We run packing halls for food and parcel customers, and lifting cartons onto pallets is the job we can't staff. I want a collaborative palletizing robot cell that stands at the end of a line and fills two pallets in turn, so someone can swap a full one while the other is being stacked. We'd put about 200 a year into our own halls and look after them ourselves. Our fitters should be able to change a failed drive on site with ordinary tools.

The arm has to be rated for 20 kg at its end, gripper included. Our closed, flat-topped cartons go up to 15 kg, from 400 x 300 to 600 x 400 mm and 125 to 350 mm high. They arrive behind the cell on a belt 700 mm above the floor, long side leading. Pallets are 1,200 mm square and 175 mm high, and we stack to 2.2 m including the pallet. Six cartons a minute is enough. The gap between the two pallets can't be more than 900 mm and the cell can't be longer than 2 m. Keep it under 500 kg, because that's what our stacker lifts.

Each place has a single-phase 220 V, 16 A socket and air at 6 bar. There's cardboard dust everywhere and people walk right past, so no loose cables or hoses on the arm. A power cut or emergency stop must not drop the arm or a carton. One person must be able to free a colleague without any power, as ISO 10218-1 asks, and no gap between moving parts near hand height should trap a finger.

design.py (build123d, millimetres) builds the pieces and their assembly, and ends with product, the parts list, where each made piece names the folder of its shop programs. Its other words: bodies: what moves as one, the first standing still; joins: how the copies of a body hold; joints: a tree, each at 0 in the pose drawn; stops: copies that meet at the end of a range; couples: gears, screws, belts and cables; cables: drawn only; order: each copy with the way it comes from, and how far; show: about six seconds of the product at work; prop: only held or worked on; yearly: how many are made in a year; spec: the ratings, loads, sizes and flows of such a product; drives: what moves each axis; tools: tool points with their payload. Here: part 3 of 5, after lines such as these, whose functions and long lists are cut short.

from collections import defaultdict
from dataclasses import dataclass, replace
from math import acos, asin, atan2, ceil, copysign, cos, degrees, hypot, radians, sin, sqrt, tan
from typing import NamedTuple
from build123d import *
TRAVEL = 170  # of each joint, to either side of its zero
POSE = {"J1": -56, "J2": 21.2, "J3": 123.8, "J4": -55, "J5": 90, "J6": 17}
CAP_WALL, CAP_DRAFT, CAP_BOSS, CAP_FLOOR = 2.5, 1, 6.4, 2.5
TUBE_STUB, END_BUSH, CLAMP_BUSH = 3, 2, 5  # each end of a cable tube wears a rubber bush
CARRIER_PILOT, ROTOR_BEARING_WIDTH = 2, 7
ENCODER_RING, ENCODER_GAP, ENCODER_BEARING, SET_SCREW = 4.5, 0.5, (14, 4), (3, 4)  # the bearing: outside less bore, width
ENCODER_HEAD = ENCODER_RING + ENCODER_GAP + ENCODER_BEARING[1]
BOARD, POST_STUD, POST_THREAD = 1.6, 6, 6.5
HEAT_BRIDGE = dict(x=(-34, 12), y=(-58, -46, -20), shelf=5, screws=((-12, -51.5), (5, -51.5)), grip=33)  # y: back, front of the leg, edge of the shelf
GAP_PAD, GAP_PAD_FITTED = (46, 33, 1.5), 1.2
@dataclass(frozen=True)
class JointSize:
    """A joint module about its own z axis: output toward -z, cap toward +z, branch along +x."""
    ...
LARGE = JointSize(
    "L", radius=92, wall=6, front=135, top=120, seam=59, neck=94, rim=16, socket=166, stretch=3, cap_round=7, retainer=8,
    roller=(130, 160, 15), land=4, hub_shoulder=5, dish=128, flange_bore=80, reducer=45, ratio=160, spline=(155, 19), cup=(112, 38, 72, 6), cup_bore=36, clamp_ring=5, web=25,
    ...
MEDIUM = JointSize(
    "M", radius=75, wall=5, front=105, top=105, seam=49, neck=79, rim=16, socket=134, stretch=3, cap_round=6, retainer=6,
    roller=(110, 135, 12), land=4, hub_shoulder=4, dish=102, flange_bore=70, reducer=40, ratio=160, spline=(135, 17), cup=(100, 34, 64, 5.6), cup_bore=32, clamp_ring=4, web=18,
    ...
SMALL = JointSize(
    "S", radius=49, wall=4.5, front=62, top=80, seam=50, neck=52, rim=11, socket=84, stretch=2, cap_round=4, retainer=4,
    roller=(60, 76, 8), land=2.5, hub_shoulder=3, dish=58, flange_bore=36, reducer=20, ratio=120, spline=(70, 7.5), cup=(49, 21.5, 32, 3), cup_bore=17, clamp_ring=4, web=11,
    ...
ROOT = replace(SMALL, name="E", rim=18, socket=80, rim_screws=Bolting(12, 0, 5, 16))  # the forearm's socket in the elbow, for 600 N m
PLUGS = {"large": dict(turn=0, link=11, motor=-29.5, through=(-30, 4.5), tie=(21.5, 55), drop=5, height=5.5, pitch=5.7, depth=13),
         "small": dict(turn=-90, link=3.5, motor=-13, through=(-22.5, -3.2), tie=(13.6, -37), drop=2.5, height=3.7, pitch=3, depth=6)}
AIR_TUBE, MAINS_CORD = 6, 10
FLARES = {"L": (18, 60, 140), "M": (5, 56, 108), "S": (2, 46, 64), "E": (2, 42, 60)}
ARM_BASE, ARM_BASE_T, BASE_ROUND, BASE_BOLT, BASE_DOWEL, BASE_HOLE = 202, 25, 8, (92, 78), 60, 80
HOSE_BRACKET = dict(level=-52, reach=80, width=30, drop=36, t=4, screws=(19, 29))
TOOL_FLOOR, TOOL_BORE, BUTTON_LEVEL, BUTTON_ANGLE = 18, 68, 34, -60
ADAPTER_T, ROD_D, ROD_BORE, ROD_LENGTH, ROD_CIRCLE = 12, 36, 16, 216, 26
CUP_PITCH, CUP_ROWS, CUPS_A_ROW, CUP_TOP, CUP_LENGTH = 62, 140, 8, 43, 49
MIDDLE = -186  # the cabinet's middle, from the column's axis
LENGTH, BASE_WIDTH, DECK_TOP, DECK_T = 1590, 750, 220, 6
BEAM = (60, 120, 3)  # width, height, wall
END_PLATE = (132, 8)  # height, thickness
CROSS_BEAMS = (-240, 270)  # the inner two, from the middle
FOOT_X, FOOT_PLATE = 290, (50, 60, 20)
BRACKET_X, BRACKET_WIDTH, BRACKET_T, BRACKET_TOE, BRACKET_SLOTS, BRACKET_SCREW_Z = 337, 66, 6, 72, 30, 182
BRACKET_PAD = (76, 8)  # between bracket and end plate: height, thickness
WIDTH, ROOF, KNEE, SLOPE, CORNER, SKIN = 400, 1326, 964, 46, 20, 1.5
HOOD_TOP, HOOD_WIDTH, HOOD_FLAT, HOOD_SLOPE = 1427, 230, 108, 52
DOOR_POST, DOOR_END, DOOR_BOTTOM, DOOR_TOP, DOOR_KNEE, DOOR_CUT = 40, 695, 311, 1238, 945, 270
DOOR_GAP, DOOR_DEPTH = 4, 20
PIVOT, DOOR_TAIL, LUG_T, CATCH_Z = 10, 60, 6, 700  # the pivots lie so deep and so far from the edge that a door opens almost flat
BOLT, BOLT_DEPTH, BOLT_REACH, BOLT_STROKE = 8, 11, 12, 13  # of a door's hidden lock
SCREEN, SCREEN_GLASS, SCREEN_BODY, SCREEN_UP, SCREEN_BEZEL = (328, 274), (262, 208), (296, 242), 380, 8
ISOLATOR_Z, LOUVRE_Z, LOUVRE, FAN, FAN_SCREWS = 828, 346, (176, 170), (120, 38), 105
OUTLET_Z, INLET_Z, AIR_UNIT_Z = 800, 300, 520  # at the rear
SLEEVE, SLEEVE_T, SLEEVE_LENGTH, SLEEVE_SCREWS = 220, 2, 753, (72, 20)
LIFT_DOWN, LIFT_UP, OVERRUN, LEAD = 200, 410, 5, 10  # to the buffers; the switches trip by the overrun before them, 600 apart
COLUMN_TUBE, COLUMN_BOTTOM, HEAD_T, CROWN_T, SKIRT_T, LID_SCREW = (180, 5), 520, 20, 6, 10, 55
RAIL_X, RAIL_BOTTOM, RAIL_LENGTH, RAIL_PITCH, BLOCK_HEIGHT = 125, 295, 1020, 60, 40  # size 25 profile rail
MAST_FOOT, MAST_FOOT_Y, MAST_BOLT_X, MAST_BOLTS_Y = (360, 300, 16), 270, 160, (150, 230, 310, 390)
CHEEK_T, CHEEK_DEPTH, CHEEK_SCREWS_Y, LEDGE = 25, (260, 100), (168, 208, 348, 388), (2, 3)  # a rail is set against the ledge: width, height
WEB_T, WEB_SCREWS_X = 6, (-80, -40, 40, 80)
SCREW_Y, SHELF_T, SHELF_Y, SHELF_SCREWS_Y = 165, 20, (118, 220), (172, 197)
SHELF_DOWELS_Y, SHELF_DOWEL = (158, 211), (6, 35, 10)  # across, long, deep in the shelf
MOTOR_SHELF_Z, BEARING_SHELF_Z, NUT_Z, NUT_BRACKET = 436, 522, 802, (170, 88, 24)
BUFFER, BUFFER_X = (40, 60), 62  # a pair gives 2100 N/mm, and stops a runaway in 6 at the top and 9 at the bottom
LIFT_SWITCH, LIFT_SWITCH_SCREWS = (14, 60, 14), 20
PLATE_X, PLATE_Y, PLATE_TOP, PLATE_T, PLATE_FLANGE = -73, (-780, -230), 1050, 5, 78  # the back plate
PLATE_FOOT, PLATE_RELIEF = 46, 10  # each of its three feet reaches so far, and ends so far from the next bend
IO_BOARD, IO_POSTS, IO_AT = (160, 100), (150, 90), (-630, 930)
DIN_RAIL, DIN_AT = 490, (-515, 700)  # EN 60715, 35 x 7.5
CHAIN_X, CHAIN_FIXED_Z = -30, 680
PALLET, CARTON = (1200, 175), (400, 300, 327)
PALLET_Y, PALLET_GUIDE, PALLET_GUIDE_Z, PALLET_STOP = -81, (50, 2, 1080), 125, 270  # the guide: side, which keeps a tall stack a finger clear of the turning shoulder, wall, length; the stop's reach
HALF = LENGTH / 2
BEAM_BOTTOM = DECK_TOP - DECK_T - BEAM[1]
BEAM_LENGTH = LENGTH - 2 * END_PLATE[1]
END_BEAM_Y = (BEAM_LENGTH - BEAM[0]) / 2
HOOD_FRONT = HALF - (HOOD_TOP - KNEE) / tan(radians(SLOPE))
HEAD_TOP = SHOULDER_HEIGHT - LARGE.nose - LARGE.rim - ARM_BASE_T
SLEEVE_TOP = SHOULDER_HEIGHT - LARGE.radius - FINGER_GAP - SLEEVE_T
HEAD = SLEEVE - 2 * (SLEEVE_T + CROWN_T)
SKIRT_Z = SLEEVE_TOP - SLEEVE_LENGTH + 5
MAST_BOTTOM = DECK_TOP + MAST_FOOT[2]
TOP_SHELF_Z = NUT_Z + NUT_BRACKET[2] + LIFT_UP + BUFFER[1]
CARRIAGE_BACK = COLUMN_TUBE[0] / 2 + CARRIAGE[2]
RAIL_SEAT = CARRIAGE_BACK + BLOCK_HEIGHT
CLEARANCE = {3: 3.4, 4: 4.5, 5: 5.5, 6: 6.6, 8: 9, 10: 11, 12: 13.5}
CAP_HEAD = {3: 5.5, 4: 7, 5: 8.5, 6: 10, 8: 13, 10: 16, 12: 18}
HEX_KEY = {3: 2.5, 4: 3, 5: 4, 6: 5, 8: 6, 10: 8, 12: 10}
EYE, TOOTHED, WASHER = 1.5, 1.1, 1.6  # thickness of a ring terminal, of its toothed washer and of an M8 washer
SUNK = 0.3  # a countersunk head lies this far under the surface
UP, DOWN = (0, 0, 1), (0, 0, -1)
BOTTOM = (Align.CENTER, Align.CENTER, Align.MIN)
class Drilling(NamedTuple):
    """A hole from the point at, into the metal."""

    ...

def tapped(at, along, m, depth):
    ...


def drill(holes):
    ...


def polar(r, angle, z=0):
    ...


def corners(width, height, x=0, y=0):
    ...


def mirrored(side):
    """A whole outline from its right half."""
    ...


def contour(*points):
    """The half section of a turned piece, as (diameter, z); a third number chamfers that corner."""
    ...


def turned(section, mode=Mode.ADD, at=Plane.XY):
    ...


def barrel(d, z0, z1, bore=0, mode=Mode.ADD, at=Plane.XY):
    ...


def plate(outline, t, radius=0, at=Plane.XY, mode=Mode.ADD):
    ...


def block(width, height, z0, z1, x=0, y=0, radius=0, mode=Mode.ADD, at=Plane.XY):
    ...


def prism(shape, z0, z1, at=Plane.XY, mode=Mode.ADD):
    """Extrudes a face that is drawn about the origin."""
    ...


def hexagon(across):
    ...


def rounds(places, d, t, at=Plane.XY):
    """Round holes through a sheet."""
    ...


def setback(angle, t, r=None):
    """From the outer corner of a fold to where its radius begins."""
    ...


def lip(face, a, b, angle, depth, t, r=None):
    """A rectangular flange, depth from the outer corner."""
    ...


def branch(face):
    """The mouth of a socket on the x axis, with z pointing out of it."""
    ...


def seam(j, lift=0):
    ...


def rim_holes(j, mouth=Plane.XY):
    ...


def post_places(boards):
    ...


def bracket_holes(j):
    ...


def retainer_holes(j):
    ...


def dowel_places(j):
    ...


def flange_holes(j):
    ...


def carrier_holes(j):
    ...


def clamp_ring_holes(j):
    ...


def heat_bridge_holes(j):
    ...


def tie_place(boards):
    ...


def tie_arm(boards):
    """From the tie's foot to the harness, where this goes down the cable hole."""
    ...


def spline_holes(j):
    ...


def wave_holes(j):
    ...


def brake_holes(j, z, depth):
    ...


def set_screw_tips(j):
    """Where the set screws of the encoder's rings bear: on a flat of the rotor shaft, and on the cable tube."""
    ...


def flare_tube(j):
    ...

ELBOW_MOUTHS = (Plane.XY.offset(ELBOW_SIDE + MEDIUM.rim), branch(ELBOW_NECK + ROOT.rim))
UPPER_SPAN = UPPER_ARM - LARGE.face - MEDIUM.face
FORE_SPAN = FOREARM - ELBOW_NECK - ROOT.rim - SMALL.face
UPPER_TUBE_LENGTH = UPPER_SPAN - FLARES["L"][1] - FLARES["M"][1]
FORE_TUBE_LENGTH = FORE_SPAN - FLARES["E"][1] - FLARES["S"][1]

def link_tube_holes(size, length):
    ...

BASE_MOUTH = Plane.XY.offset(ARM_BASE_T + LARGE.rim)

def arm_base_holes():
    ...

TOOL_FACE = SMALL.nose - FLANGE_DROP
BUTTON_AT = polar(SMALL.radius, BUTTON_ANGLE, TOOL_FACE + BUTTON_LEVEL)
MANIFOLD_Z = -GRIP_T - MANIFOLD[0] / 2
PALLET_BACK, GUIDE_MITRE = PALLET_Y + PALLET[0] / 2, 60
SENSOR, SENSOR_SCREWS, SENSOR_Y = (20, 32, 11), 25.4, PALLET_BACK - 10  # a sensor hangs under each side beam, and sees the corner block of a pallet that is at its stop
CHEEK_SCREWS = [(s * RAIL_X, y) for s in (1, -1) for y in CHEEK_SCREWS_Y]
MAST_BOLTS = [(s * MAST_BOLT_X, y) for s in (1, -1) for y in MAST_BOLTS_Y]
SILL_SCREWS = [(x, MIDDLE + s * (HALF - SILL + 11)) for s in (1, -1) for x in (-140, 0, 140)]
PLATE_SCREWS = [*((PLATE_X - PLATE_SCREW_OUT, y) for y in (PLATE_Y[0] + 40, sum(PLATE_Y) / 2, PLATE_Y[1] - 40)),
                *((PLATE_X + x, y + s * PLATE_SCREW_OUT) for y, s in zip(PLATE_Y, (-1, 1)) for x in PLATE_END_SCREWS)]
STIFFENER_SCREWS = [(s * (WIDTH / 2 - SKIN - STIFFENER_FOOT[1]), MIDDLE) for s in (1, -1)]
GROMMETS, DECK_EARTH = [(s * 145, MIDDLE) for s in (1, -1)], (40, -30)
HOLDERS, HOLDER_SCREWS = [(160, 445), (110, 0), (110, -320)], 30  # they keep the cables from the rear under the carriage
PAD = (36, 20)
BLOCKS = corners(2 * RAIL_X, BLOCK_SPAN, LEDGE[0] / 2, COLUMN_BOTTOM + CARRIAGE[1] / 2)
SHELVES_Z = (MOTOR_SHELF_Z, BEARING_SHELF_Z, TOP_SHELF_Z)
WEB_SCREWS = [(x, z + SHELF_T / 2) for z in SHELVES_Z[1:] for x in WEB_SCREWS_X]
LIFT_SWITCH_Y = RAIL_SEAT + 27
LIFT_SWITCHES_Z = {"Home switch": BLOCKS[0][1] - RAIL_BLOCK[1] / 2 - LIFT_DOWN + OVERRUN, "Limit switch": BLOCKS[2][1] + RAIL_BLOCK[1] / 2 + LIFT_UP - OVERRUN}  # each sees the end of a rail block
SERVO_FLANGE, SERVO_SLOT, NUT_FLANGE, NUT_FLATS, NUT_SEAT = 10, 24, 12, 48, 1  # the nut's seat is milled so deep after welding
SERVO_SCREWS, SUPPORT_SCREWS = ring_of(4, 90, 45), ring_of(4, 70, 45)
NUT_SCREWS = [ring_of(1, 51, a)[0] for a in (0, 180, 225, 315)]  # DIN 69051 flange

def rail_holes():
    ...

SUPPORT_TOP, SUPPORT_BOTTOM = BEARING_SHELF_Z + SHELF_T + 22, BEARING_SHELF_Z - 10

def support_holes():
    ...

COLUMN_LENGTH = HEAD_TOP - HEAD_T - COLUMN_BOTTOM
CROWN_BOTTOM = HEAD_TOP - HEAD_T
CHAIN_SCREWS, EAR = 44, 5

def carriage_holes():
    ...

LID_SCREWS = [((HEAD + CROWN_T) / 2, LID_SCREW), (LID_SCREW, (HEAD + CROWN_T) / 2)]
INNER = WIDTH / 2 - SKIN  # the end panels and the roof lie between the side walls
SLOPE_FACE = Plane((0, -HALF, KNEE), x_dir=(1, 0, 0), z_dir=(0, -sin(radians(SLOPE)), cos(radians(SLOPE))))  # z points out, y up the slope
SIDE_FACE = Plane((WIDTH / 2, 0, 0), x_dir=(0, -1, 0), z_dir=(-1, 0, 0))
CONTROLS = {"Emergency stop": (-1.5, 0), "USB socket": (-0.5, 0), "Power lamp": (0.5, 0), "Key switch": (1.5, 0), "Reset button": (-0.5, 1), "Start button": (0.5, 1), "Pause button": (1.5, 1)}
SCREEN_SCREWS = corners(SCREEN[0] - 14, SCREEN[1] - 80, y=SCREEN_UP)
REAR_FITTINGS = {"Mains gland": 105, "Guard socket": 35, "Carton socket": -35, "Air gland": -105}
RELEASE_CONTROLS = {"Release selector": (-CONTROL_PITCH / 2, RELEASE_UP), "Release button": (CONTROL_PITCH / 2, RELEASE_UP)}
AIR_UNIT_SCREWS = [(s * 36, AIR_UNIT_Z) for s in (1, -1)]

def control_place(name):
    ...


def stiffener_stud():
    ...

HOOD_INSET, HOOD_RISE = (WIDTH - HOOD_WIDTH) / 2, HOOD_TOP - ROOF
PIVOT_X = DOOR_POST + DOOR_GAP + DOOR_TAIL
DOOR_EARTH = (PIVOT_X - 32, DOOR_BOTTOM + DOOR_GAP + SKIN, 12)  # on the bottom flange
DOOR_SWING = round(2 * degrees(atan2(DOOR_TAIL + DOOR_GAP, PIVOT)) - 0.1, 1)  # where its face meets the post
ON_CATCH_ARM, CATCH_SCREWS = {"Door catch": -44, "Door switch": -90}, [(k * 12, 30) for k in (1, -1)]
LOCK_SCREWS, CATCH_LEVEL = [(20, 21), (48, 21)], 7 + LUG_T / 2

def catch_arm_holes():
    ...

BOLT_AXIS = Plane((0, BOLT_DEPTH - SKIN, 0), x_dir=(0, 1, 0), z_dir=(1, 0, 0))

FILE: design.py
def make_fan():
    with BuildPart() as fan:
        block(FAN[0], FAN[0], 0, FAN[1], radius=6)
        barrel(FAN[0] - 5, 0, FAN[1], 52, Mode.SUBTRACT)
        for size in ((FAN[0] - 2, 5), (5, FAN[0] - 2)):
            block(*size, FAN[1] - 4, FAN[1])
        rounds(corners(FAN_SCREWS, FAN_SCREWS), CLEARANCE[4], FAN[1])
    return fan.part


def make_air_unit():
    upright = Plane((0, 0, 28), x_dir=(1, 0, 0), z_dir=(0, 1, 0))
    with BuildPart() as unit:
        block(90, 44, 0, 54, radius=4)
        turned(contour((0, -120), (30, -120), (42, -100), (42, 45), (34, 45), (34, 72, 3), (0, 72)), at=upright)
        barrel(40, 54, 72)
        across = Plane((0, 0, 28), x_dir=(0, 1, 0), z_dir=(1, 0, 0))
        barrel(12, -70, -45, 7.2, at=across)  # plug nipple for the shop's air
        barrel(13, 45, 57, AIR_TUBE, at=across)  # push-in outlet
        rounds([(x, 0) for x, _ in AIR_UNIT_SCREWS], 5, 12)
    return unit.part


def make_mains_plug():
    with BuildPart() as plug:
        turned(contour((0, 0), (22, 0), (22, 25), (48, 50), (48, 110, 2), (43, 110), (43, 140), (0, 140)))
    return plug.part


def make_grommet():
    with BuildPart() as grommet:
        turned(contour((4, -DECK_T - 2), (12, -DECK_T - 2), (13.5, -DECK_T), (12, -DECK_T), (12, 0), (16, 0), (16, 2), (4, 2)))
    return grommet.part


# ================================================================ Back plate and its gear
GEAR_FACE = Plane((PLATE_X, 0, 0), x_dir=(0, 1, 0), z_dir=(1, 0, 0))  # the plate's far side
UNITS = {"Arm supply": ((178, 278, 64), (-345, 420)), "Lift drive": ((80, 170, 130), (-520, 400)), "Braking resistor": ((60, 200, 30), (-680, 420)), "Controller": ((200, 150, 60), (-370, 930))}
LEFT_UNITS = {"Backup unit": ((150, 180, 70), (-425, 720)), "Bus buffer": ((140, 200, 70), (-590, 720)), "Release supply": ((80, 130, 38), (-720, 800))}  # on its other face, behind the left front door
UNITS |= LEFT_UNITS
ON_RAIL = {"Breaker": (36, 85, 70, -224), "Logic supply": (55, 125, 110, -170), "Safety relay": (45, 100, 114, -115), "Contactor": (45, 78, 86, -65, -15), "Brake chopper": (45, 100, 90, 42),
           "Bus breaker": (18, 85, 70, 80), "Terminals": (110, 60, 48, 150), "Fuses": (32, 72, 60, 224)}
DIN_SCREWS = [(DIN_AT[0] + k * (DIN_RAIL / 2 - 15), DIN_AT[1]) for k in (-1, 0, 1)]
CHAIN_FACE = Plane((CHAIN_X, PLATE_Y[1], CHAIN_FIXED_Z), x_dir=(-1, 0, 0), z_dir=(0, 1, 0))
CHAIN_HOLES = [(k * CHAIN_SCREWS / 2, 0) for k in (1, -1)]
EARTH_AT = (PLATE_Y[0] + 25, 580)


def unit_screws(name, *at):
    width, height, _ = UNITS[name][0]
    return corners(width - 20, height + 14, *at)


def back_plate_holes():
    face = [(m, p) for m, places in ((4, [p for name, (_, at) in UNITS.items() for p in unit_screws(name, *at)]), (5, [*DIN_SCREWS, EARTH_AT]), (3, corners(*IO_POSTS, *IO_AT))) for p in places]
    chain = [tapped((CHAIN_X + x, PLATE_Y[1], CHAIN_FIXED_Z), (0, -1, 0), 5, PLATE_T) for x, _ in CHAIN_HOLES]
    return [tapped((PLATE_X + PLATE_T, y, z), (-1, 0, 0), m, PLATE_T) for m, (y, z) in face] + chain


def make_back_plate():
    """An upright channel: its web and both end flanges stand on the deck, each on a foot of its own."""
    t, r = PLATE_T, 1.5 * PLATE_T
    corner = setback(90, t, r)
    low, front, back = DECK_TOP + corner, PLATE_Y[0] + corner, PLATE_Y[1] - corner
    half, width = (PLATE_TOP - low) / 2, PLATE_FLANGE - corner
    with BuildPart() as carrier:
        plate([(front, low), (back, low), (back, PLATE_TOP), (front, PLATE_TOP)], t, at=GEAR_FACE)
        lip(GEAR_FACE, (back - PLATE_RELIEF, low), (front + PLATE_RELIEF, low), -90, PLATE_FOOT, t, r)
        rear_flange = lip(GEAR_FACE, (back, PLATE_TOP), (back, low), 90, PLATE_FLANGE, t, r)
        lip(rear_flange, (half, width), (half, PLATE_RELIEF), -90, PLATE_FOOT, t, r)
        front_flange = lip(GEAR_FACE, (front, low), (front, PLATE_TOP), 90, PLATE_FLANGE, t, r)
        lip(front_flange, (-half, PLATE_RELIEF), (-half, width), -90, PLATE_FOOT, t, r)
        rounds(PLATE_SCREWS, CLEARANCE[5], t, Plane.XY.offset(DECK_TOP))
        drill(back_plate_holes())
    return carrier.part


def make_unit(name):
    """A bought unit on a flange, with slots in its case and a strip of terminals."""
    width, height, depth = UNITS[name][0]
    with BuildPart() as unit:
        block(width, height + 28, 0, 2, radius=3)
        block(width, height, 2, depth, radius=2)
        for k in range(int(width // 16) - 1):
            block(5, height - 60, depth - 3, depth, x=16 * (k + 1) - width / 2, y=-15, mode=Mode.SUBTRACT)
        block(width - 20, 14, depth, depth + 8, y=height / 2 - 16)
        rounds(unit_screws(name), CLEARANCE[4], 2)
    return unit.part


ALONG_RAIL = Plane((0, 0, 0), x_dir=(0, 1, 0), z_dir=(1, 0, 0))


def make_din_rail():
    with BuildPart() as rail:
        plate(mirrored([(13.5, 0), (13.5, 6.5), (17.5, 6.5), (17.5, 7.5), (12.5, 7.5), (12.5, 1)]), DIN_RAIL, at=ALONG_RAIL.offset(-DIN_RAIL / 2))
        rounds([(y - DIN_AT[0], 0) for y, _ in DIN_SCREWS], CLEARANCE[5], 1)
    return rail.part


def make_rail_unit(name):
    width, height, depth = ON_RAIL[name][:3]
    half = height / 2
    with BuildPart() as unit:
        plate(mirrored([(17.5, 7.5), (17.5, 6.5), (16.9, 6.5), (16.9, 6), (18.5, 4), (half, 4), (half, depth * 0.7), (half - 18, depth * 0.7), (half - 18, depth)]), width, at=ALONG_RAIL.offset(-width / 2))
    return unit.part


def make_io_board():
    with BuildPart() as board:
        plate(corners(*IO_BOARD), BOARD)
        rounds(corners(*IO_POSTS), 3.2, BOARD)
    return board.part


def make_chain_end():
    """End bracket of the energy chain; the cables pass along y."""
    with BuildPart() as end:
        block(CHAIN_SCREWS + 14, 30, 0, EAR, radius=2)
        block(32, 30, 4, 36)
        block(27, 30, 6, 33, mode=Mode.SUBTRACT)
        rounds(CHAIN_HOLES, CLEARANCE[5], EAR)
    return end.part


def make_cable_holder():
    """A ring on a foot; the cables pass along y, and are tied to it."""
    with BuildPart() as holder:
        block(20, HOLDER_SCREWS + 14, 0, EAR, radius=2)
        block(46, 12, 0, 68)
        block(36, 12, 28, 64, mode=Mode.SUBTRACT)
        rounds([(0, k * HOLDER_SCREWS / 2) for k in (1, -1)], CLEARANCE[5], EAR)
    return holder.part


# ================================================================ Pallets and cartons
def make_pallet():
    side, height = PALLET
    along, across = Plane((0, side / 2, 0), x_dir=(1, 0, 0), z_dir=(0, -1, 0)), Plane((-side / 2, 0, 0), x_dir=(0, 1, 0), z_dir=(1, 0, 0))
    with BuildPart() as pallet:
        block(side, side, 0, height)
        for s in (1, -1):
            block(425, 98, 0, side, s * 277, 77, mode=Mode.SUBTRACT, at=along)
            block(425, 22, 0, side, s * 274, 137, mode=Mode.SUBTRACT, at=across)
            block(425, 29, 0, side, s * 274, 14, mode=Mode.SUBTRACT, at=across)
        for k in range(-3, 4):
            block(52, 22, 0, side, k * 156, height - 11, mode=Mode.SUBTRACT, at=along)
    return pallet.part


def make_carton():
    with BuildPart() as carton:
        Box(CARTON[0] - 2, CARTON[1] - 2, CARTON[2], align=BOTTOM)
        chamfer(carton.edges(), 2)
        block(CARTON[0] - 8, CARTON[1] - 8, 3, CARTON[2] - 3, mode=Mode.SUBTRACT)
    return carton.part


# ================================================================ Screws
BUTTON_HEAD = {3: (5.7, 1.65), 4: (7.6, 2.2), 5: (9.5, 2.75), 6: (10.5, 3.3), 8: (14, 4.4)}


def make_screw(kind, m, length):
    if kind == "Cap":
        head, top = [(CAP_HEAD[m], 0), (CAP_HEAD[m], m, 0.1 * m)], m
    elif kind == "Button":
        d, top = BUTTON_HEAD[m]
        head = [(d, 0), (d, 0.15 * top), (0.9 * d, 0.4 * top), (0.66 * d, 0.8 * top), (0.42 * d, top)]
    else:
        head, top = [(2.24 * m if kind == "Sunk" else m, 0)], 0
    with BuildPart() as screw:
        turned(contour((0, -length), (m, -length, min(0.12 * m, 0.6)), (m, 0 if top else -0.62 * m), *head, (0, top)))
        prism(hexagon(HEX_KEY[m] * {"Cap": 1, "Set": 0.6}.get(kind, 0.8)), top - (0.55 if kind == "Cap" else 0.4) * m, top, mode=Mode.SUBTRACT)
    return screw.part


# ================================================================ Where every copy goes, what holds it, and in which order
PLACES, BODIES, SCREWS = defaultdict(list), defaultdict(list), {}
JOINS, JOINTS, COUPLES, DRIVES, STOPS = [], [], [], [], []
HERE = Location()
STANDARDS = {"Cap": "ISO4762", "Button": "ISO7380", "Sunk": "ISO10642", "Set": "ISO4026"}


def put(name, place=HERE, body="frame"):
    PLACES[name].append(place.location if isinstance(place, Plane) else place)
    BODIES[body].append(f"{name}-{len(PLACES[name])}")
    return BODIES[body][-1]


def copies(name, piece):
    return [place * piece for place in PLACES[name]]


def point(frame, p):
    return (frame * Pos(*p)).position


def heading(frame, v):
    return point(frame, v) - frame.position


def listed(v):
    return [round(c, 4) for c in v]


def step(names, way=None, travel=300):
    names = [names] if isinstance(names, str) else list(names)
    return {"put": names, "from": listed(way), "travel": travel} if way is not None else {"put": names}


def by_path(steps, *moves, **words):
    """The same steps, with a way in that has corners."""
    return [{"put": s["put"], "path": [listed(move) for move in moves], **words} for s in steps]


def group(name, steps, way=None, travel=300):
    return [{"group": name, "steps": steps}, step("@" + name, way, travel)]


def join(how, first, *others):
    JOINS.extend([first, other, how] for other in others)


def heads(places, z, along=DOWN):
    """Where screws bear on a sheet or a bought flange."""
    return [Drilling((x, y, z), along, 0, 0) for x, y in places]


def fasten(kind, m, length, frame, holes, body="frame", travel=None):
    """Puts a screw into each of the holes, and gives the steps that drive them."""
    name, ways = f"{kind} screw M{m}x{length}", defaultdict(list)
    SCREWS[name] = f"{STANDARDS[kind]} M{m}x{length}"
    for h in holes:
        seat = Vector(h.at) + Vector(h.along) * (SUNK if h.sink else h.seat[1] if h.seat else 0)
        ways[tuple(listed(-heading(frame, h.along)))].append(put(name, frame * Plane(seat, z_dir=-Vector(h.along)).location, body))
    return [step(names, way, travel or length + 20) for way, names in ways.items()]


def bolt(kind, b, frame, holes, body):
    return fasten(kind, b.m, b.length, frame, holes, body)


def bearing(name, place, outer_body, inner_body, journal, seat=None):
    """The outer ring is pressed into its seat, or else floats."""
    outer, inner = put(f"{name} outer ring", place, outer_body), put(f"{name} inner ring", place, inner_body)
    if seat:
        join("press", outer, seat)
    join("press", inner, journal)
    return [outer, inner]


# ---- Base frame
CABINET = Pos(0, MIDDLE, 0)
ENDS = (CABINET, CABINET * Rot(0, 0, 180))
PALLET_SENSORS = [Pos(s * (BASE_WIDTH - BEAM[0]) / 2, SENSOR_Y, BEAM_BOTTOM) * Rot(180, 0, 0) for s in (1, -1)]


def base_steps():
    deck, level = put("Deck", Pos(0, 0, DECK_TOP - DECK_T)), BEAM_BOTTOM + BEAM[1] / 2
    sides = [put("Side beam", Pos(s * (BASE_WIDTH - BEAM[0]) / 2, MIDDLE, level) * Rot(90, 0, 0)) for s in (1, -1)]
    crosses = [put("Cross beam", Pos(0, MIDDLE + y, level) * Rot(0, 0, 90) * Rot(90, 0, 0)) for y in (-END_BEAM_Y, *CROSS_BEAMS, END_BEAM_Y)]
    faces = [end * Plane((0, -BEAM_LENGTH / 2, 0), x_dir=(1, 0, 0), z_dir=(0, -1, 0)).location for end in ENDS]
    plates = [put("End plate", face) for face in faces]
    pads = [put("Mast pad", Pos(s * MAST_BOLT_X, 0, DECK_TOP - DECK_T - PAD[1])) for s in (1, -1)]
    feet = corners(2 * FOOT_X, 2 * END_BEAM_Y - BEAM[0] - FOOT_PLATE[1], y=MIDDLE)
    nuts = [put("Foot plate", Pos(x, y, BEAM_BOTTOM + 8)) for x, y in feet]
    join("weld", deck, *sides, *crosses, *pads)  # fillets, stitched along the deck
    for side, own in zip(sides, ((1, 2), (0, 3))):
        join("weld", side, *crosses, *plates, *(nuts[k] for k in own))
    for pad in pads:
        join("weld", pad, *crosses[2:])
    join("weld", crosses[0], *nuts[:2])
    join("weld", crosses[-1], *nuts[2:])
    steps = [step(deck), step(sides, DOWN), step(crosses, DOWN), step(pads, DOWN), step(nuts, DOWN), *(step(p, heading(f, UP)) for p, f in zip(plates, faces))]
    plugs = []
    for s, side in zip((1, -1), sides):
        out = (s, 0, 0)
        arm = Plane((s * (BASE_WIDTH + PALLET_STOP) / 2, PALLET_BACK + BEAM[0] / 2, level), x_dir=(0, 1, 0), z_dir=out)
        guide = put("Pallet guide", Plane((s * (BASE_WIDTH + PALLET_GUIDE[0]) / 2, PALLET_BACK - 50 - PALLET_GUIDE[2] / 2, PALLET_GUIDE_Z), x_dir=out, z_dir=(0, -1, 0)))
        stop, plug = put("Pallet stop", arm), put("Tube plug", arm.offset(PALLET_STOP / 2))
        join("weld", side, stop, guide)
        join("press", plug, stop)
        steps += [step(stop, out), step(guide, out)]
        plugs.append(step(plug, out, 60))
    steps += plugs
    for place in PALLET_SENSORS:
        steps += [step(put("Pallet sensor", place), DOWN, 60), *fasten("Cap", 3, 14, place, heads([(0, k * SENSOR_SCREWS / 2) for k in (1, -1)], SENSOR[2]))]
    steps = group("base frame", steps)  # built upside down
    for x, y in feet:
        pad, stem, nut = put("Foot pad", Pos(x, y, 0)), put("Foot stem", Pos(x, y, 0)), put("Foot nut", Pos(x, y, BEAM_BOTTOM - 2))
        steps += group(f"foot {len(PLACES['Foot pad'])}", [step([pad, stem]), step(nut, UP, 100)], DOWN, 100)
    for face in faces:
        for s in (1, -1):
            pad, place = (face * Pos(s * BRACKET_X, 0, END_PLATE[1] + z) for z in (0, BRACKET_PAD[1]))
            slots = [(k * BRACKET_SLOTS / 2, BRACKET_SCREW_Z) for k in (1, -1)]
            steps.append(step(put("Bracket pad", pad), heading(face, UP), 100))
            steps += [step(put("Floor bracket", place), heading(face, UP), 100), step([put("Washer", place * Pos(*p, BRACKET_T)) for p in slots], heading(face, UP), 60),
                      *fasten("Button", 8, 25, place, heads(slots, BRACKET_T + WASHER))]
    return steps


# ---- Mast, lift and column
FRONT, REAR, RIGHT, LEFT = (0, -1, 0), (0, 1, 0), (1, 0, 0), (-1, 0, 0)
ON_SCREW = Pos(0, SCREW_Y, 0)
SERVO = ON_SCREW * Pos(0, 0, MOTOR_SHELF_Z)
LIFT_SWITCHES = {name: Plane((RAIL_X + CHEEK_T / 2, LIFT_SWITCH_Y, z), x_dir=DOWN, z_dir=RIGHT).location for name, z in LIFT_SWITCHES_Z.items()}

def lift_steps():
    cheeks = {s: put("Mast cheek", Plane((s * RAIL_X - CHEEK_T / 2, 0, 0), x_dir=REAR, z_dir=RIGHT)) for s in (1, -1)}

    def cheek_steps(s):
        """Dowels and screws, through a cheek into the three shelves."""
        outside = lambda places: [(s * (RAIL_X + CHEEK_T / 2), y, z + SHELF_T / 2) for z in SHELVES_Z for y in places]
        dowels = [put("Shelf dowel", Plane(at, z_dir=(-s, 0, 0))) for at in outside(SHELF_DOWELS_Y)]
        join("press", cheeks[s], *dowels)
        return [step(dowels, (s, 0, 0), 60), *fasten("Cap", 8, 40, HERE, [Drilling(at, (-s, 0, 0), 0, 0) for at in outside(SHELF_SCREWS_Y)])]

    servo, shaft, coupling = put("Lift servo", SERVO), put("Lift servo shaft", SERVO, "lift screw"), put("Coupling", SERVO, "lift screw")
    screw, nut = put("Ball screw", ON_SCREW, "lift screw"), put("Ball nut", ON_SCREW * Pos(0, 0, NUT_Z), "column")
    support, rings = put("Screw support", ON_SCREW), put("Support inner rings", ON_SCREW, "lift screw")
    join("clamp", coupling, shaft, screw)
    top, web = ON_SCREW * Pos(0, 0, TOP_SHELF_Z), Plane((0, SHELF_Y[1] + WEB_T, 0), x_dir=RIGHT, z_dir=FRONT).location
    low = [put("Buffer", ON_SCREW * Pos(s * BUFFER_X, 0, BEARING_SHELF_Z + SHELF_T)) for s in (1, -1)]
    high = [put("Buffer", top * Pos(s * BUFFER_X, 0, 0) * Rot(180, 0, 0)) for s in (1, -1)]
    spindle = [step(put("Bearing shelf", ON_SCREW * Pos(0, 0, BEARING_SHELF_Z))), step([support, rings], UP, 100), *fasten("Cap", 6, 35, ON_SCREW, support_holes()), step(low, UP, 100),
               step([screw, nut], UP, 200), step(put("Locknut", ON_SCREW * Pos(0, 0, SUPPORT_BOTTOM - 11), "lift screw"), DOWN, 100),
               step(bearing("Screw bearing", top, "frame", "lift screw", screw), UP, 60), *group("lift top", [step(put("Top shelf", top)), step(high, DOWN, 100)], UP)]
    mast = [step(cheeks[-1]), step(put("Motor shelf", SERVO), RIGHT), *group("lift spindle", spindle, RIGHT), *cheek_steps(-1), step(cheeks[1], RIGHT), *cheek_steps(1),
            *group("lift motor", [step([servo, shaft]), step(coupling, UP, 100)], DOWN), *fasten("Cap", 6, 20, SERVO, heads(SERVO_SCREWS, -SERVO_FLANGE, UP)),
            step(put("Mast web", web), REAR), *fasten("Cap", 8, 16, web, heads(WEB_SCREWS, 0, UP)),
            step(put("Mast foot", Pos(0, 0, DECK_TOP)), DOWN), *fasten("Cap", 12, 40, HERE, heads(CHEEK_SCREWS, DECK_TOP, UP))]
    steps = group("mast", mast, UP) + fasten("Cap", 12, 40, HERE, heads(MAST_BOLTS, MAST_BOTTOM))
    for x, _ in BLOCKS[:2]:
        rail = Pos(x, RAIL_SEAT, 0) * Rot(0, 0, 180)
        steps += [step(put("Rail", rail), FRONT), *fasten("Cap", 6, 25, rail, rail_holes())]
    steps += [step(put("Rail block", Pos(x, RAIL_SEAT, z) * Rot(0, 0, 180), "column"), UP, 850) for x, z in BLOCKS]
    for name, place in LIFT_SWITCHES.items():
        steps += [step(put(name, place), RIGHT, 100), *fasten("Cap", 5, 25, place, heads([(0, k * LIFT_SWITCH_SCREWS / 2) for k in (1, -1)], LIFT_SWITCH[2]))]

    tube, head = put("Column tube", Pos(0, 0, COLUMN_BOTTOM + COLUMN_LENGTH / 2), "column"), put("Column head", Pos(0, 0, CROWN_BOTTOM), "column")
    skirts = {way: put("Skirt", Pos(0, 0, SKIRT_Z) * Rot(0, 0, turn), "column") for way, turn in ((RIGHT, 0), (LEFT, 180))}
    carriage_face = Plane((0, CARRIAGE_BACK, 0), x_dir=RIGHT, z_dir=FRONT).location
    carriage, bracket = put("Carriage", carriage_face, "column"), put("Nut bracket", PLACES["Ball nut"][0], "column")
    crowns = {way: put("Crown plate", Plane(Vector(way) * (HEAD + CROWN_T) / 2, x_dir=along, z_dir=Vector(along).cross(Vector(UP))), "column")
              for way, along in ((RIGHT, REAR), (REAR, RIGHT), (LEFT, FRONT), (FRONT, LEFT))}
    join("weld", tube, head, *skirts.values(), carriage)
    join("weld", head, *crowns.values())
    join("weld", carriage, bracket)
    weldment = [step(tube), *(step(skirt, way) for way, skirt in skirts.items()), step(head, UP), *(step(c, way, 100) for way, c in crowns.items()), step(carriage, REAR), step(bracket, REAR)]
    chain_end = put("Chain end", Plane((CHAIN_X, COLUMN_TUBE[1] - COLUMN_TUBE[0] / 2, COLUMN_BOTTOM + 25), x_dir=LEFT, z_dir=REAR), "column")
    steps += group("column", [*weldment, step(chain_end, DOWN, 100), *fasten("Button", 5, 10, PLACES["Chain end"][0], heads(CHAIN_HOLES, EAR), "column")], FRONT, 400)
    steps += fasten("Cap", 6, 25, carriage_face, carriage_holes(), "column")
    steps += by_path(fasten("Cap", 6, 25, PLACES["Ball nut"][0], heads(NUT_SCREWS, -NUT_FLANGE, UP), "column"), (0, 0, -100), (0, 300, 0))
    for turn in (HERE, Rot(0, 0, 180)):
        top_row, edge = SLEEVE_TOP - SLEEVE_SCREWS[1], SLEEVE / 2
        holes = [Drilling((s * SLEEVE_SCREWS[0], -edge, top_row), REAR, 0, 0) for s in (1, -1)]
        holes += [Drilling((edge, s * SLEEVE_SCREWS[0], z), LEFT, 0, 0) for s in (1, -1) for z in (top_row, SKIRT_Z + SKIRT_T / 2)]
        steps += [step(put("Sleeve half", turn, "column"), heading(turn, RIGHT)), *fasten("Button", 5, 8, turn, holes, "column")]

    JOINTS.append({"name": "lift", "type": "slide", "on": "frame", "moves": "column", "at": [0, RAIL_SEAT, NUT_Z], "axis": UP, "range": [-LIFT_DOWN, LIFT_UP]})
    JOINTS.append({"name": "lift screw", "type": "hinge", "on": "frame", "moves": "lift screw", "at": [0, SCREW_Y, NUT_Z], "axis": UP})
    COUPLES.append({"follows": "lift screw", "drive": "lift", "ratio": -360 / LEAD, "between": [screw, nut], "unit": True})
    STOPS.extend({"joint": "lift", "at": at, "between": [bracket, buffers[0]]} for at, buffers in ((-LIFT_DOWN, low), (LIFT_UP, high)))
    DRIVES.append({"joint": "lift", "by": [servo, shaft], "rated": 2260, "peak": 6000, "speed": 260, "brake": True})  # 4 N m on a lead of 10, 90% efficient
    return steps


# ---- Electrical gear and cabinet
def on_plate(y, z, lift=0):
    return GEAR_FACE.location * Pos(y, z, PLATE_T + lift)


def unit_place(name):
    y, z = UNITS[name][1]
    return on_plate(y, z, -PLATE_T) * Rot(0, 180, 0) if name in LEFT_UNITS else on_plate(y, z)


IO_LIFT = 12


def earth_point(place, body="frame", sheet=False):
    """A ring terminal and a toothed washer on bare metal, under a screw; on thin sheet the screw comes through from behind, into a nut."""
    up = heading(place, UP)
    steps = [step(put("Earth lug", place, body), up, 20), step(put("Toothed washer", place * Pos(0, 0, EYE), body), up, 20)]
    if not sheet:
        return steps + fasten("Button", 5, 8, place, heads([(0, 0)], EYE + TOOTHED), body)
    return [*steps, step(put("Earth nut", place * Pos(0, 0, EYE + TOOTHED), body), up, 20), *fasten("Button", 5, 10, place, heads([(0, 0)], -SKIN, UP), body)]


def gear_steps():
    steps = [step(put("Back plate")), step(put("Chain end", CHAIN_FACE), REAR, 100), *fasten("Button", 5, 10, CHAIN_FACE.location, heads(CHAIN_HOLES, EAR))]
    for name in UNITS:
        place = unit_place(name)
        steps += [step(put(name, place), heading(place, UP)), *fasten("Button", 4, 6, place, heads(unit_screws(name), 2))]
    rail = put("Mounting rail", on_plate(*DIN_AT))
    steps += [step(rail, RIGHT), *fasten("Button", 5, 6, on_plate(0, 0), heads(DIN_SCREWS, 1))]
    for name, (_, _, _, *offsets) in ON_RAIL.items():
        for offset in offsets:
            unit = put(name, on_plate(DIN_AT[0] + offset, DIN_AT[1]))
            join("snap", unit, rail)
            steps.append(step(unit, RIGHT))
    steps += earth_point(on_plate(*EARTH_AT))
    steps += [step([put(f"Post {IO_LIFT}", on_plate(*p)) for p in corners(*IO_POSTS, *IO_AT)], RIGHT, 60), step(put("IO board", on_plate(*IO_AT, IO_LIFT)), RIGHT)]
    steps += fasten("Button", 3, 6, on_plate(*IO_AT, IO_LIFT), heads(corners(*IO_POSTS), BOARD))
    steps = group("back plate", steps, UP, 1000) + fasten("Button", 5, 10, HERE, heads(PLATE_SCREWS, DECK_TOP + PLATE_T))
    for place in (Pos(x, y, DECK_TOP) for x, y in HOLDERS):
        steps += [step(put("Cable holder", place), UP, 60), *fasten("Button", 5, 10, place, heads([(0, k * HOLDER_SCREWS / 2) for k in (1, -1)], EAR))]
    return [*steps, step([put("Grommet", Pos(x, y, DECK_TOP)) for x, y in GROMMETS], UP, 60), *earth_point(Pos(*DECK_EARTH, DECK_TOP))]


FACING = Plane((0, -HALF, 0), x_dir=RIGHT, z_dir=FRONT).location  # z points out of an end panel
CONSOLE = CABINET * SLOPE_FACE.location
BEACON = CABINET * Pos(0, HOOD_FLAT / 2 - HOOD_FRONT, HOOD_TOP)
FITTINGS = {**{name: CONSOLE * Pos(*control_place(name)) for name in CONTROLS}, "Beacon": BEACON, "Isolator": ENDS[0] * FACING * Pos(0, ISOLATOR_Z),
            **{name: ENDS[1] * FACING * Pos(-x, INLET_Z) for name, x in REAR_FITTINGS.items()}, **{name: ENDS[1] * SLOPE_FACE.location * Pos(*at) for name, at in RELEASE_CONTROLS.items()}}
VENTS = [end * FACING * Pos(0, z) for end, z in zip(ENDS, (LOUVRE_Z, OUTLET_Z))]
MAINS_PLUG = Plane((REAR_FITTINGS["Mains gland"], MIDDLE + HALF + 200, 24), z_dir=REAR).location
AIR_UNIT = ENDS[1] * FACING * Pos(0, AIR_UNIT_Z)


def door_stud(end, hand):
    return Pos(point(end * SIDE_FACE.location, (hand * DOOR_EARTH[0], *DOOR_EARTH[1:])))


def cabinet_steps():
    console, back = put("Console", ENDS[0]), put("Back panel", ENDS[1])
    join("weld", console, back)  # TIG, ground flush
    shell, doors, strips = [step(back), step(console, UP)], [], []
    for end in ENDS:
        out, wall, side = heading(end, RIGHT), put("Side wall", end), end * SIDE_FACE.location
        lean, flip = Vector(HOOD_RISE, 0, HOOD_INSET).normalized(), 1 if end is ENDS[0] else -1
        lean = Vector(flip * lean.X, 0, lean.Z)
        cheek = put("Hood cheek", CABINET * Plane(Vector(flip * INNER, 0, ROOF) + lean * SKIN / 2, x_dir=REAR, z_dir=lean * flip).location)
        join("weld", wall, console, back, cheek)
        join("weld", cheek, console)
        lugs = [put("Stiffener", end)]
        join("weld", wall, *lugs)  # spot welds
        for hand in (1, -1):
            name = f"door {len(doors) + 1}"
            door = put("Door left" if hand > 0 else "Door right", side, name)
            low, high = (side * Plane((hand * PIVOT_X, y, SKIN), x_dir=(s, 0, 0), z_dir=(0, -s, 0)).location for y, s in ((DOOR_BOTTOM, 1), (DOOR_TOP, -1)))
            arm_place = side * Plane((hand * DOOR_END, CATCH_Z, SKIN), x_dir=(hand, 0, 0), z_dir=(0, -hand, 0)).location
            arm, own = put("Catch arm", arm_place), [put("Pivot lug", place) for place in (low, high)]
            join("weld", wall, arm, *own)
            join("weld", arm, console if hand == flip else back)
            lugs += [arm, *own]
            on_arm, lock_name, back_way = arm_place * Pos(0, 0, -hand * CATCH_LEVEL), f"lock {len(doors) + 1}", heading(arm_place, RIGHT)
            catch, switch = (put(unit, on_arm * Pos(x, 0, 0)) for unit, x in ON_CATCH_ARM.items())
            lock, lock_bolt = put("Door lock", on_arm), put("Lock bolt", on_arm, lock_name)
            strip = put("Door strip", side * Pos(0, 0, PIVOT) * Rot(0, 90 - 90 * hand, 0), name)
            join("glue", strip, door)
            pivots = [place * Pos(0, PIVOT - SKIN, LUG_T) for place in (low, high)]
            screws = heads([h.at[:2] for h in catch_arm_holes()], -hand * (14 + LUG_T / 2), (0, 0, hand))
            locking = by_path([step([lock, lock_bolt]), *fasten("Cap", 4, 20, arm_place, screws[-2:])], (0, 0, 40), -200 * back_way, 200 * out)
            leaf, hung = group(name, [step(door), *earth_point(door_stud(end, hand), name, True)], out)
            strips.append(step(strip, out, 60) | {"aside": {lock_bolt: listed(back_way * BOLT_STROKE)}})
            doors.append([*locking, step([catch, switch], UP, 60), *fasten("Cap", 4, 20, arm_place, screws[:-2]), leaf, hung | {"aside": strips[-1]["aside"]},
                          *(step(put("Pivot spacer", p * Pos(0, 0, -LUG_T - DOOR_GAP)), out, 60) for p in pivots), step(put("Pivot screw", pivots[0]), DOWN, 150),
                          *by_path([step(put("Pivot screw", pivots[1]))], (0, 0, 25), -60 * out, (0, 0, -1100))])
            JOINTS.append({"name": name, "type": "hinge", "on": "frame", "moves": name, "at": listed(pivots[0].position), "axis": [0, 0, hand], "range": [0, DOOR_SWING], "holds_by": [catch, door], "after": {lock_name: BOLT_STROKE}})
            JOINTS.append({"name": lock_name, "type": "slide", "on": "frame", "moves": lock_name, "at": listed(point(on_arm, BOLT_AXIS.origin)), "axis": listed(back_way), "range": [0, BOLT_STROKE], "holds_by": [lock, lock_bolt]})
            STOPS.extend({"joint": lock_name, "at": at, "between": [lock_bolt, lock]} for at in (0, BOLT_STROKE))
            STOPS.extend({"joint": name, "at": at, "between": [door, other]} for at, other in ((0, catch), (DOOR_SWING, wall)))
        shell += [*group(f"side {1 + (flip < 0)}", [step(wall), step(lugs, -out, 100)], out), step(cheek, lean, 100), *earth_point(end * stiffener_stud().location, sheet=True)]
    for name, place in FITTINGS.items():
        parts = [put(name, place), *[put("Isolator knob", place) for _ in range(name == "Isolator")]]
        shell += [step(parts, heading(place, UP), 100), step(put("Gland nut" if "gland" in name else "Panel nut", place * Pos(0, 0, -SKIN - 6)), heading(place, DOWN), 60)]
    for panel, names in ((console, [name for name in CONTROLS if "button" in name]), (back, list(RELEASE_CONTROLS))):
        legends = [put("Legend plate", FITTINGS[name]) for name in names]
        join("glue", panel, *legends)
        shell.append(step(legends, heading(FITTINGS[names[0]], UP), 60))
    screen = CONSOLE * Pos(0, SCREEN_UP)
    shell += [step([put("Touchscreen", screen), put("Screen glass", screen)], heading(screen, UP), 100), *fasten("Button", 4, 6, CONSOLE, heads(SCREEN_SCREWS, -SKIN, UP))]
    for vent in VENTS:
        shell += [step(put("Louvre", vent), heading(vent, UP), 100), step(put("Fan", vent * Pos(0, 0, -SKIN - FAN[1])), heading(vent, DOWN), 60),
                  *fasten("Cap", 4, 45, vent, heads(corners(FAN_SCREWS, FAN_SCREWS), -SKIN - FAN[1], UP))]
    shell += [step(put("Air unit", AIR_UNIT), REAR), *fasten("Button", 5, 10, AIR_UNIT, heads([(x, 0) for x, _ in AIR_UNIT_SCREWS], -SKIN, UP))]
    wiper = put("Column wiper", Pos(0, 0, ROOF - SKIN))
    join("glue", wiper, back)
    steps = group("cabinet", [*shell, step(wiper, DOWN, 60), *sum(doors, [])], UP, 1600)
    for row, side, clear_of in ((SILL_SCREWS[:3], 1, [(0, -130, 0)]), (SILL_SCREWS[3:], 1, [(0, 130, 0)]), *(([p], s, [(-36 * s, 0, 0), (0, 200 * s, 0)]) for p, s in zip(STIFFENER_SCREWS, (1, -1)))):
        opened = {f"Door {hand}-{1 + (side < 0)}": [600 * side, 0, 0] for hand in ("left", "right")}
        washers = step([put("Toothed washer", Pos(x, y, DECK_TOP + SKIN)) for x, y in row])
        steps += by_path([washers, *fasten("Button", 5, 8, HERE, heads(row, DECK_TOP + SKIN + TOOTHED))], (0, 0, 30), *clear_of, (0, 0, 110), (400 * side, 0, 0), aside=opened)
    return [*steps, *strips, step(put("Mains plug", MAINS_PLUG), UP)]


# ---- Arm
class Module(NamedTuple):
    """A joint as it stands: the frames and bodies of its housing and of its output."""

    name: str
    size: JointSize
    housing: Location
    output: Location
    housing_body: str
    output_body: str

    mouth = property(lambda m: m.output * Pos(0, 0, -m.size.nose))
    branch = property(lambda m: m.housing * branch(m.size.face).location)
    plugs = property(lambda m: m.housing * Rot(0, 0, PLUGS[m.size.boards]["turn"]))


def on_output(name, j, mouth, turn, *bodies):
    """A module whose output flange stands in a socket, so that its housing turns."""
    output = mouth * Pos(0, 0, j.nose)
    return Module(name, j, output * Rot(0, 0, turn), output, *bodies)


def on_branch(name, j, mouth, turn, *bodies):
    """A module that hangs by its branch, so that its output turns."""
    housing = mouth * branch(j.face).location.inverse()
    return Module(name, j, housing, housing * Rot(0, 0, turn), *bodies)


ON_HEAD = Pos(0, 0, HEAD_TOP)
J1 = on_output("J1", LARGE, ON_HEAD * BASE_MOUTH.location, 180 + POSE["J1"], "shoulder", "column")
J2 = on_output("J2", LARGE, J1.branch, POSE["J2"], "upper arm", "shoulder")
J3 = on_branch("J3", MEDIUM, J2.branch * Pos(0, 0, UPPER_SPAN) * Rot(180, 0, 0), POSE["J3"] - 180, "upper arm", "forearm")
ELBOW = J3.mouth * ELBOW_MOUTHS[0].location.inverse()
ELBOW_BRANCH = ELBOW * ELBOW_MOUTHS[1].location
J4 = on_branch("J4", SMALL, ELBOW_BRANCH * Pos(0, 0, FORE_SPAN) * Rot(0, 180, 0), -POSE["J4"], "forearm", "wrist 1")
J5 = on_branch("J5", SMALL, J4.mouth, POSE["J5"], "wrist 1", "wrist 2")
J6 = on_branch("J6", SMALL, J5.mouth, 180 + POSE["J6"], "wrist 2", "hand")
MODULES = (J1, J2, J3, J4, J5, J6)
FLANGE = J6.mouth * Pos(0, 0, TOOL_FACE)
GRIPPER = FLANGE * Pos(0, 0, -ADAPTER_T - ROD_LENGTH)
UNIONS = {"column": ON_HEAD * Pos(0, 12, -30), "upper arm": J2.branch * Pos(-10, 10, UPPER_SPAN - 60), "forearm": ELBOW_BRANCH * Pos(0, -8, FORE_SPAN - 50)}  # where the air tube parts
RATINGS = {"L": (800, 1147, 120), "M": (384, 600, 120), "S": (64, 113, 180)}  # rated: motor x ratio x 0.75; peak: the reducer's limit, for M the driver's; degrees a second


def module_steps(m):
    """Builds one joint on the bench."""
    j, fixed, out, rotor = m.size, m.housing_body, m.output_body, f"{m.name} rotor"
    up, down = heading(m.housing, UP), heading(m.housing, DOWN)
    spun = m.housing * Rot(0, 0, 90)  # the set screws face the low side of the housing
    own = lambda name, body, z=0: put(f"{name} {j.name}", {out: m.output, rotor: spun, fixed: m.housing}[body] * Pos(0, 0, z), body)
    kind = "Swing brake" if m is J1 else "Brake"
    housing, stator, carrier, spline, retainer, seal, brake, read_head = (own(n, fixed) for n in ("Housing", "Stator", "Carrier", "Circular spline", "Retainer", "Lip seal", kind, "Read head"))
    shaft, magnets, inner_seal, wave, disc, motor_ring = (own(n, rotor) for n in ("Rotor shaft", "Rotor", "Inner seal", "Wave generator", f"{kind} disc", "Motor ring"))
    hub, cup, clamp_ring, tube, flange = (own(n, out) for n in ("Output hub", "Flexspline", "Clamp ring", "Cable tube", "Output flange"))
    output_ring = put(f"Output ring {j.name}", spun, out)
    dowels = [put(f"Dowel {j.name}", m.output * Pos(x, y, j.hub_front - j.dowel), out) for x, y in dowel_places(j)]
    front = bearing(f"Front bearing {j.name}", m.housing * Pos(0, 0, j.web_back - ROTOR_BEARING_WIDTH), fixed, rotor, shaft, housing)
    rear = bearing(f"Rear bearing {j.name}", m.housing * Pos(0, 0, j.carrier_front), fixed, rotor, shaft)
    roller = [own("Roller outer ring", fixed, -j.front), own("Roller inner ring", out, -j.front)]
    ends = [put(f"Clamp bush {j.name}", m.output * Pos(0, 0, j.tube_front) * Rot(0, 180, 0), out), own("End bush", out, j.tube_end + TUBE_STUB)]
    spacer = [step(own("Spacer", fixed), down)] if j.roller[1] == j.spline[0] else []
    on_shaft, on_tube = (fasten("Set", *SET_SCREW, spun, heads([(x, y + SET_SCREW[1])], z, FRONT), body, j.radius) for (x, y, z), body in zip(set_screw_tips(j), (rotor, out)))
    join("glue", stator, housing)
    join("glue", magnets, shaft)
    join("press", hub, tube, *dowels)
    join("press", tube, *ends)
    join("press", seal, retainer)
    join("press", inner_seal, shaft)
    steps = [step(housing), step(front, up), step(stator, up),
             *group(f"{m.name} rotor set", [step(shaft), step(inner_seal, down, 60), step(magnets, up), step(rear, up)], up),
             step(own("Shim", fixed), up), step(carrier, up), *bolt("Cap", j.carrier_screws, m.housing, carrier_holes(j)[:j.carrier_screws.count], fixed),
             step(spline, down), *bolt("Cap", j.spline_screws, m.housing, spline_holes(j), fixed), *spacer,
             step(wave, down), *bolt("Cap", j.wave_screws, spun, wave_holes(j), rotor),
             *group(f"{m.name} output set", [step(hub), step(dowels, down), step(cup, up), step(tube, up), step(clamp_ring, up),
                                             *bolt("Cap", j.cup_screws, m.output, clamp_ring_holes(j), out), step(ends[0], down), step(roller, down)], down),
             *group(f"{m.name} retainer set", [step(retainer), step(seal, down, 60)], down), *bolt("Sunk", j.retainer_screws, m.housing, retainer_holes(j), fixed),
             step(flange, down), *bolt("Cap", j.flange_screws, m.output, flange_holes(j)[:j.flange_screws.count], out),
             step([brake, disc], up), step(motor_ring, up), *on_shaft, step([read_head, output_ring], up),
             *bolt("Cap", j.brake_screws, m.housing, brake_holes(j, j.brake_top + ENCODER_HEAD, 0), fixed), *on_tube, step(ends[1], up)]
    posts = [step([put(f"Post {length}", m.housing * Pos(x, y, z), fixed) for x, y in post_places(j.boards)], up, 120) for length, z in zip(j.posts, (j.carrier_top, j.logic_z + BOARD, j.power_z + BOARD))]
    steps += [posts[0], step(put(f"Logic board {j.boards}", m.housing * Pos(0, 0, j.logic_z), fixed), up), posts[1]]
    if j is not SMALL:
        bridge, pad = own("Heat bridge", fixed, j.carrier_top), put("Gap pad", m.housing * Pos(sum(HEAT_BRIDGE["x"]) / 2, HEAT_BRIDGE["y"][2], j.power_z - GAP_PAD_FITTED), fixed)
        join("glue", pad, bridge)  # its tacky side
        steps += [step(bridge, up), *fasten("Cap", 4, 40, m.housing * Pos(0, 0, j.carrier_top), heat_bridge_holes(j), fixed, 100), step(pad, up)]
    power = put(f"Power board {j.boards}", m.housing * Pos(0, 0, j.power_z), fixed)
    tie = put(f"Cable tie {j.name}", m.plugs * Plane((*tie_place(j.boards), j.power_z + BOARD), x_dir=tie_arm(j.boards), z_dir=UP).location, fixed)
    join("snap", tie, power)
    steps += [step(power, up), posts[2], step(tie, up, 60)]

    housing_turns = m in (J1, J2)
    sense = -1 if m is J4 else 1
    axis, at, (rated, peak, speed) = listed(up * sense), listed(m.housing.position), RATINGS[j.name]
    JOINTS.append({"name": m.name, "type": "hinge", "on": out if housing_turns else fixed, "moves": fixed if housing_turns else out, "at": at, "axis": axis, "range": [-TRAVEL - POSE[m.name], TRAVEL - POSE[m.name]]})
    JOINTS.append({"name": rotor, "type": "hinge", "on": fixed, "moves": rotor, "at": at, "axis": axis})
    COUPLES.append({"follows": rotor, "drive": m.name, "ratio": j.ratio if housing_turns else -j.ratio, "between": [wave, cup], "unit": True})
    DRIVES.append({"joint": m.name, "by": [stator, magnets], "rated": rated, "peak": peak, "speed": speed, "brake": True})
    return steps


def cap_steps(m):
    """Closes a joint once its cables are plugged in."""
    j, body, up = m.size, m.housing_body, heading(m.housing, UP)
    return [step(put(f"Gasket {j.name}", m.housing * seam(j).location, body), up, 150), step(put(f"Cap {j.name}", m.housing, body), up, 150),
            *fasten("Cap", 3, 8, m.housing, heads(post_places(j.boards), j.boss_z + CAP_FLOOR), body)]


def socket_steps(j, mouth, body):
    """The radial screws of a socket, and the band, which waits on the link beside it and is then stretched over them."""
    return [*bolt("Sunk", j.rim_screws, mouth, rim_holes(j), body), {"put": [put(f"Band {j.name}", mouth, body)], "in_place": "opened"}]

def link_steps(name, length, first, mouth, second, far_mouth, body):
    """Toughened epoxy on etched faces, cured in a jig. With its joint's brake slipping a lap bears 3.8 MPa, and 1.9 with a carton at full reach; tube and flares keep their temper."""
    start, out = mouth * Pos(0, 0, FLARES[first.name][1]), heading(mouth, UP)
    tube, flares = put(name, start, body), [put(f"Flare {j.name}", place, body) for j, place in ((first, mouth), (second, far_mouth))]
    join("glue", tube, *flares)
    link = [step(tube), step(flares[0], -out, 100), step(flares[1], out, 100)]
    for h in link_tube_holes(flare_tube(first), length):
        pin = put("Link pin", start * Plane(h.at, z_dir=h.along).offset(SUNK).location, body)
        join("press", pin, tube)
        link.append(step(pin, -heading(start, h.along), 40))
    return [*group(name.lower(), link, out, 100), *socket_steps(first, mouth, body), step(put("Air union", UNIONS[body], body), out, 150)]


HOSE_PLACE = J1.housing * Pos(0, -LARGE.radius, HOSE_BRACKET["level"])


def arm_steps():
    dowels = [put("Dowel", ON_HEAD * Pos(x, 0, -10), "column") for x in (BASE_DOWEL, -BASE_DOWEL)]
    join("press", "Column head-1", *dowels)
    base = [*module_steps(J1), step(put("Arm base", ON_HEAD, "column"), DOWN, 100), *socket_steps(LARGE, J1.mouth, "column")]
    steps = [step(dowels, UP, 150), step(put("Air union", UNIONS["column"], "column"), UP), *group("J1", base, UP)]
    for h in arm_base_holes()[:8]:  # lowered through the corners of the column
        steps += by_path(fasten("Cap", 10, 40, ON_HEAD, [h], "column"), (0, 0, 50), [copysign(90, c) - c for c in h.at[:2]] + [0], (0, 0, 300))
    for turn in (HERE, Rot(0, 0, 180)):
        lid = turn * Pos(0, 0, SLEEVE_TOP)
        steps += [step(put("Lid half", lid, "column"), heading(turn, (1, 1, 0)).normalized()), *fasten("Button", 3, 8, lid, heads(LID_SCREWS, SLEEVE_T), "column")]
    outward = [h._replace(at=(0, h.at[1] - HOSE_BRACKET["t"], h.at[2])) for h in bracket_holes(LARGE)]
    steps += group("J2", module_steps(J2) + fasten("Button", 4, 6, J2.housing, bracket_holes(LARGE), "upper arm"), heading(J2.output, UP), 100) + socket_steps(LARGE, J2.mouth, "shoulder")
    steps += [step(put("Hose bracket", HOSE_PLACE, "shoulder"), heading(J1.housing, FRONT), 100), *fasten("Button", 4, 10, J1.housing, outward, "shoulder")]
    steps += link_steps("Upper arm tube", UPPER_TUBE_LENGTH, LARGE, J2.branch, MEDIUM, J3.branch, "upper arm")
    steps += group("J3", module_steps(J3), heading(J3.branch, DOWN), 100) + socket_steps(MEDIUM, J3.branch, "upper arm")
    steps += [step(put("Elbow", ELBOW, "forearm"), heading(ELBOW, DOWN), 100), *socket_steps(MEDIUM, J3.mouth, "forearm")]
    steps += link_steps("Forearm tube", FORE_TUBE_LENGTH, ROOT, ELBOW_BRANCH, SMALL, J4.branch, "forearm")
    join("glue", "Flare E-1", "Elbow-1")  # retaining compound takes up the socket's play: 6 MPa at the elbow's peak torque
    for m in (J4, J5, J6):
        steps += group(m.name, module_steps(m), heading(m.branch, DOWN), 100) + socket_steps(SMALL, m.branch, m.housing_body)
    return steps + [s for m in MODULES for s in cap_steps(m)]


TOOL_BUTTON = J6.mouth * Plane(BUTTON_AT, x_dir=UP, z_dir=polar(1, BUTTON_ANGLE)).location
ON_TOOL_FLOOR, ON_ADAPTER = FLANGE * Pos(0, 0, TOOL_FLOOR), FLANGE * Pos(0, 0, 5)
MANIFOLDS = [GRIPPER * turn * Pos(0, CUP_ROWS / 2, MANIFOLD_Z) for turn in (HERE, Rot(0, 0, 180))]
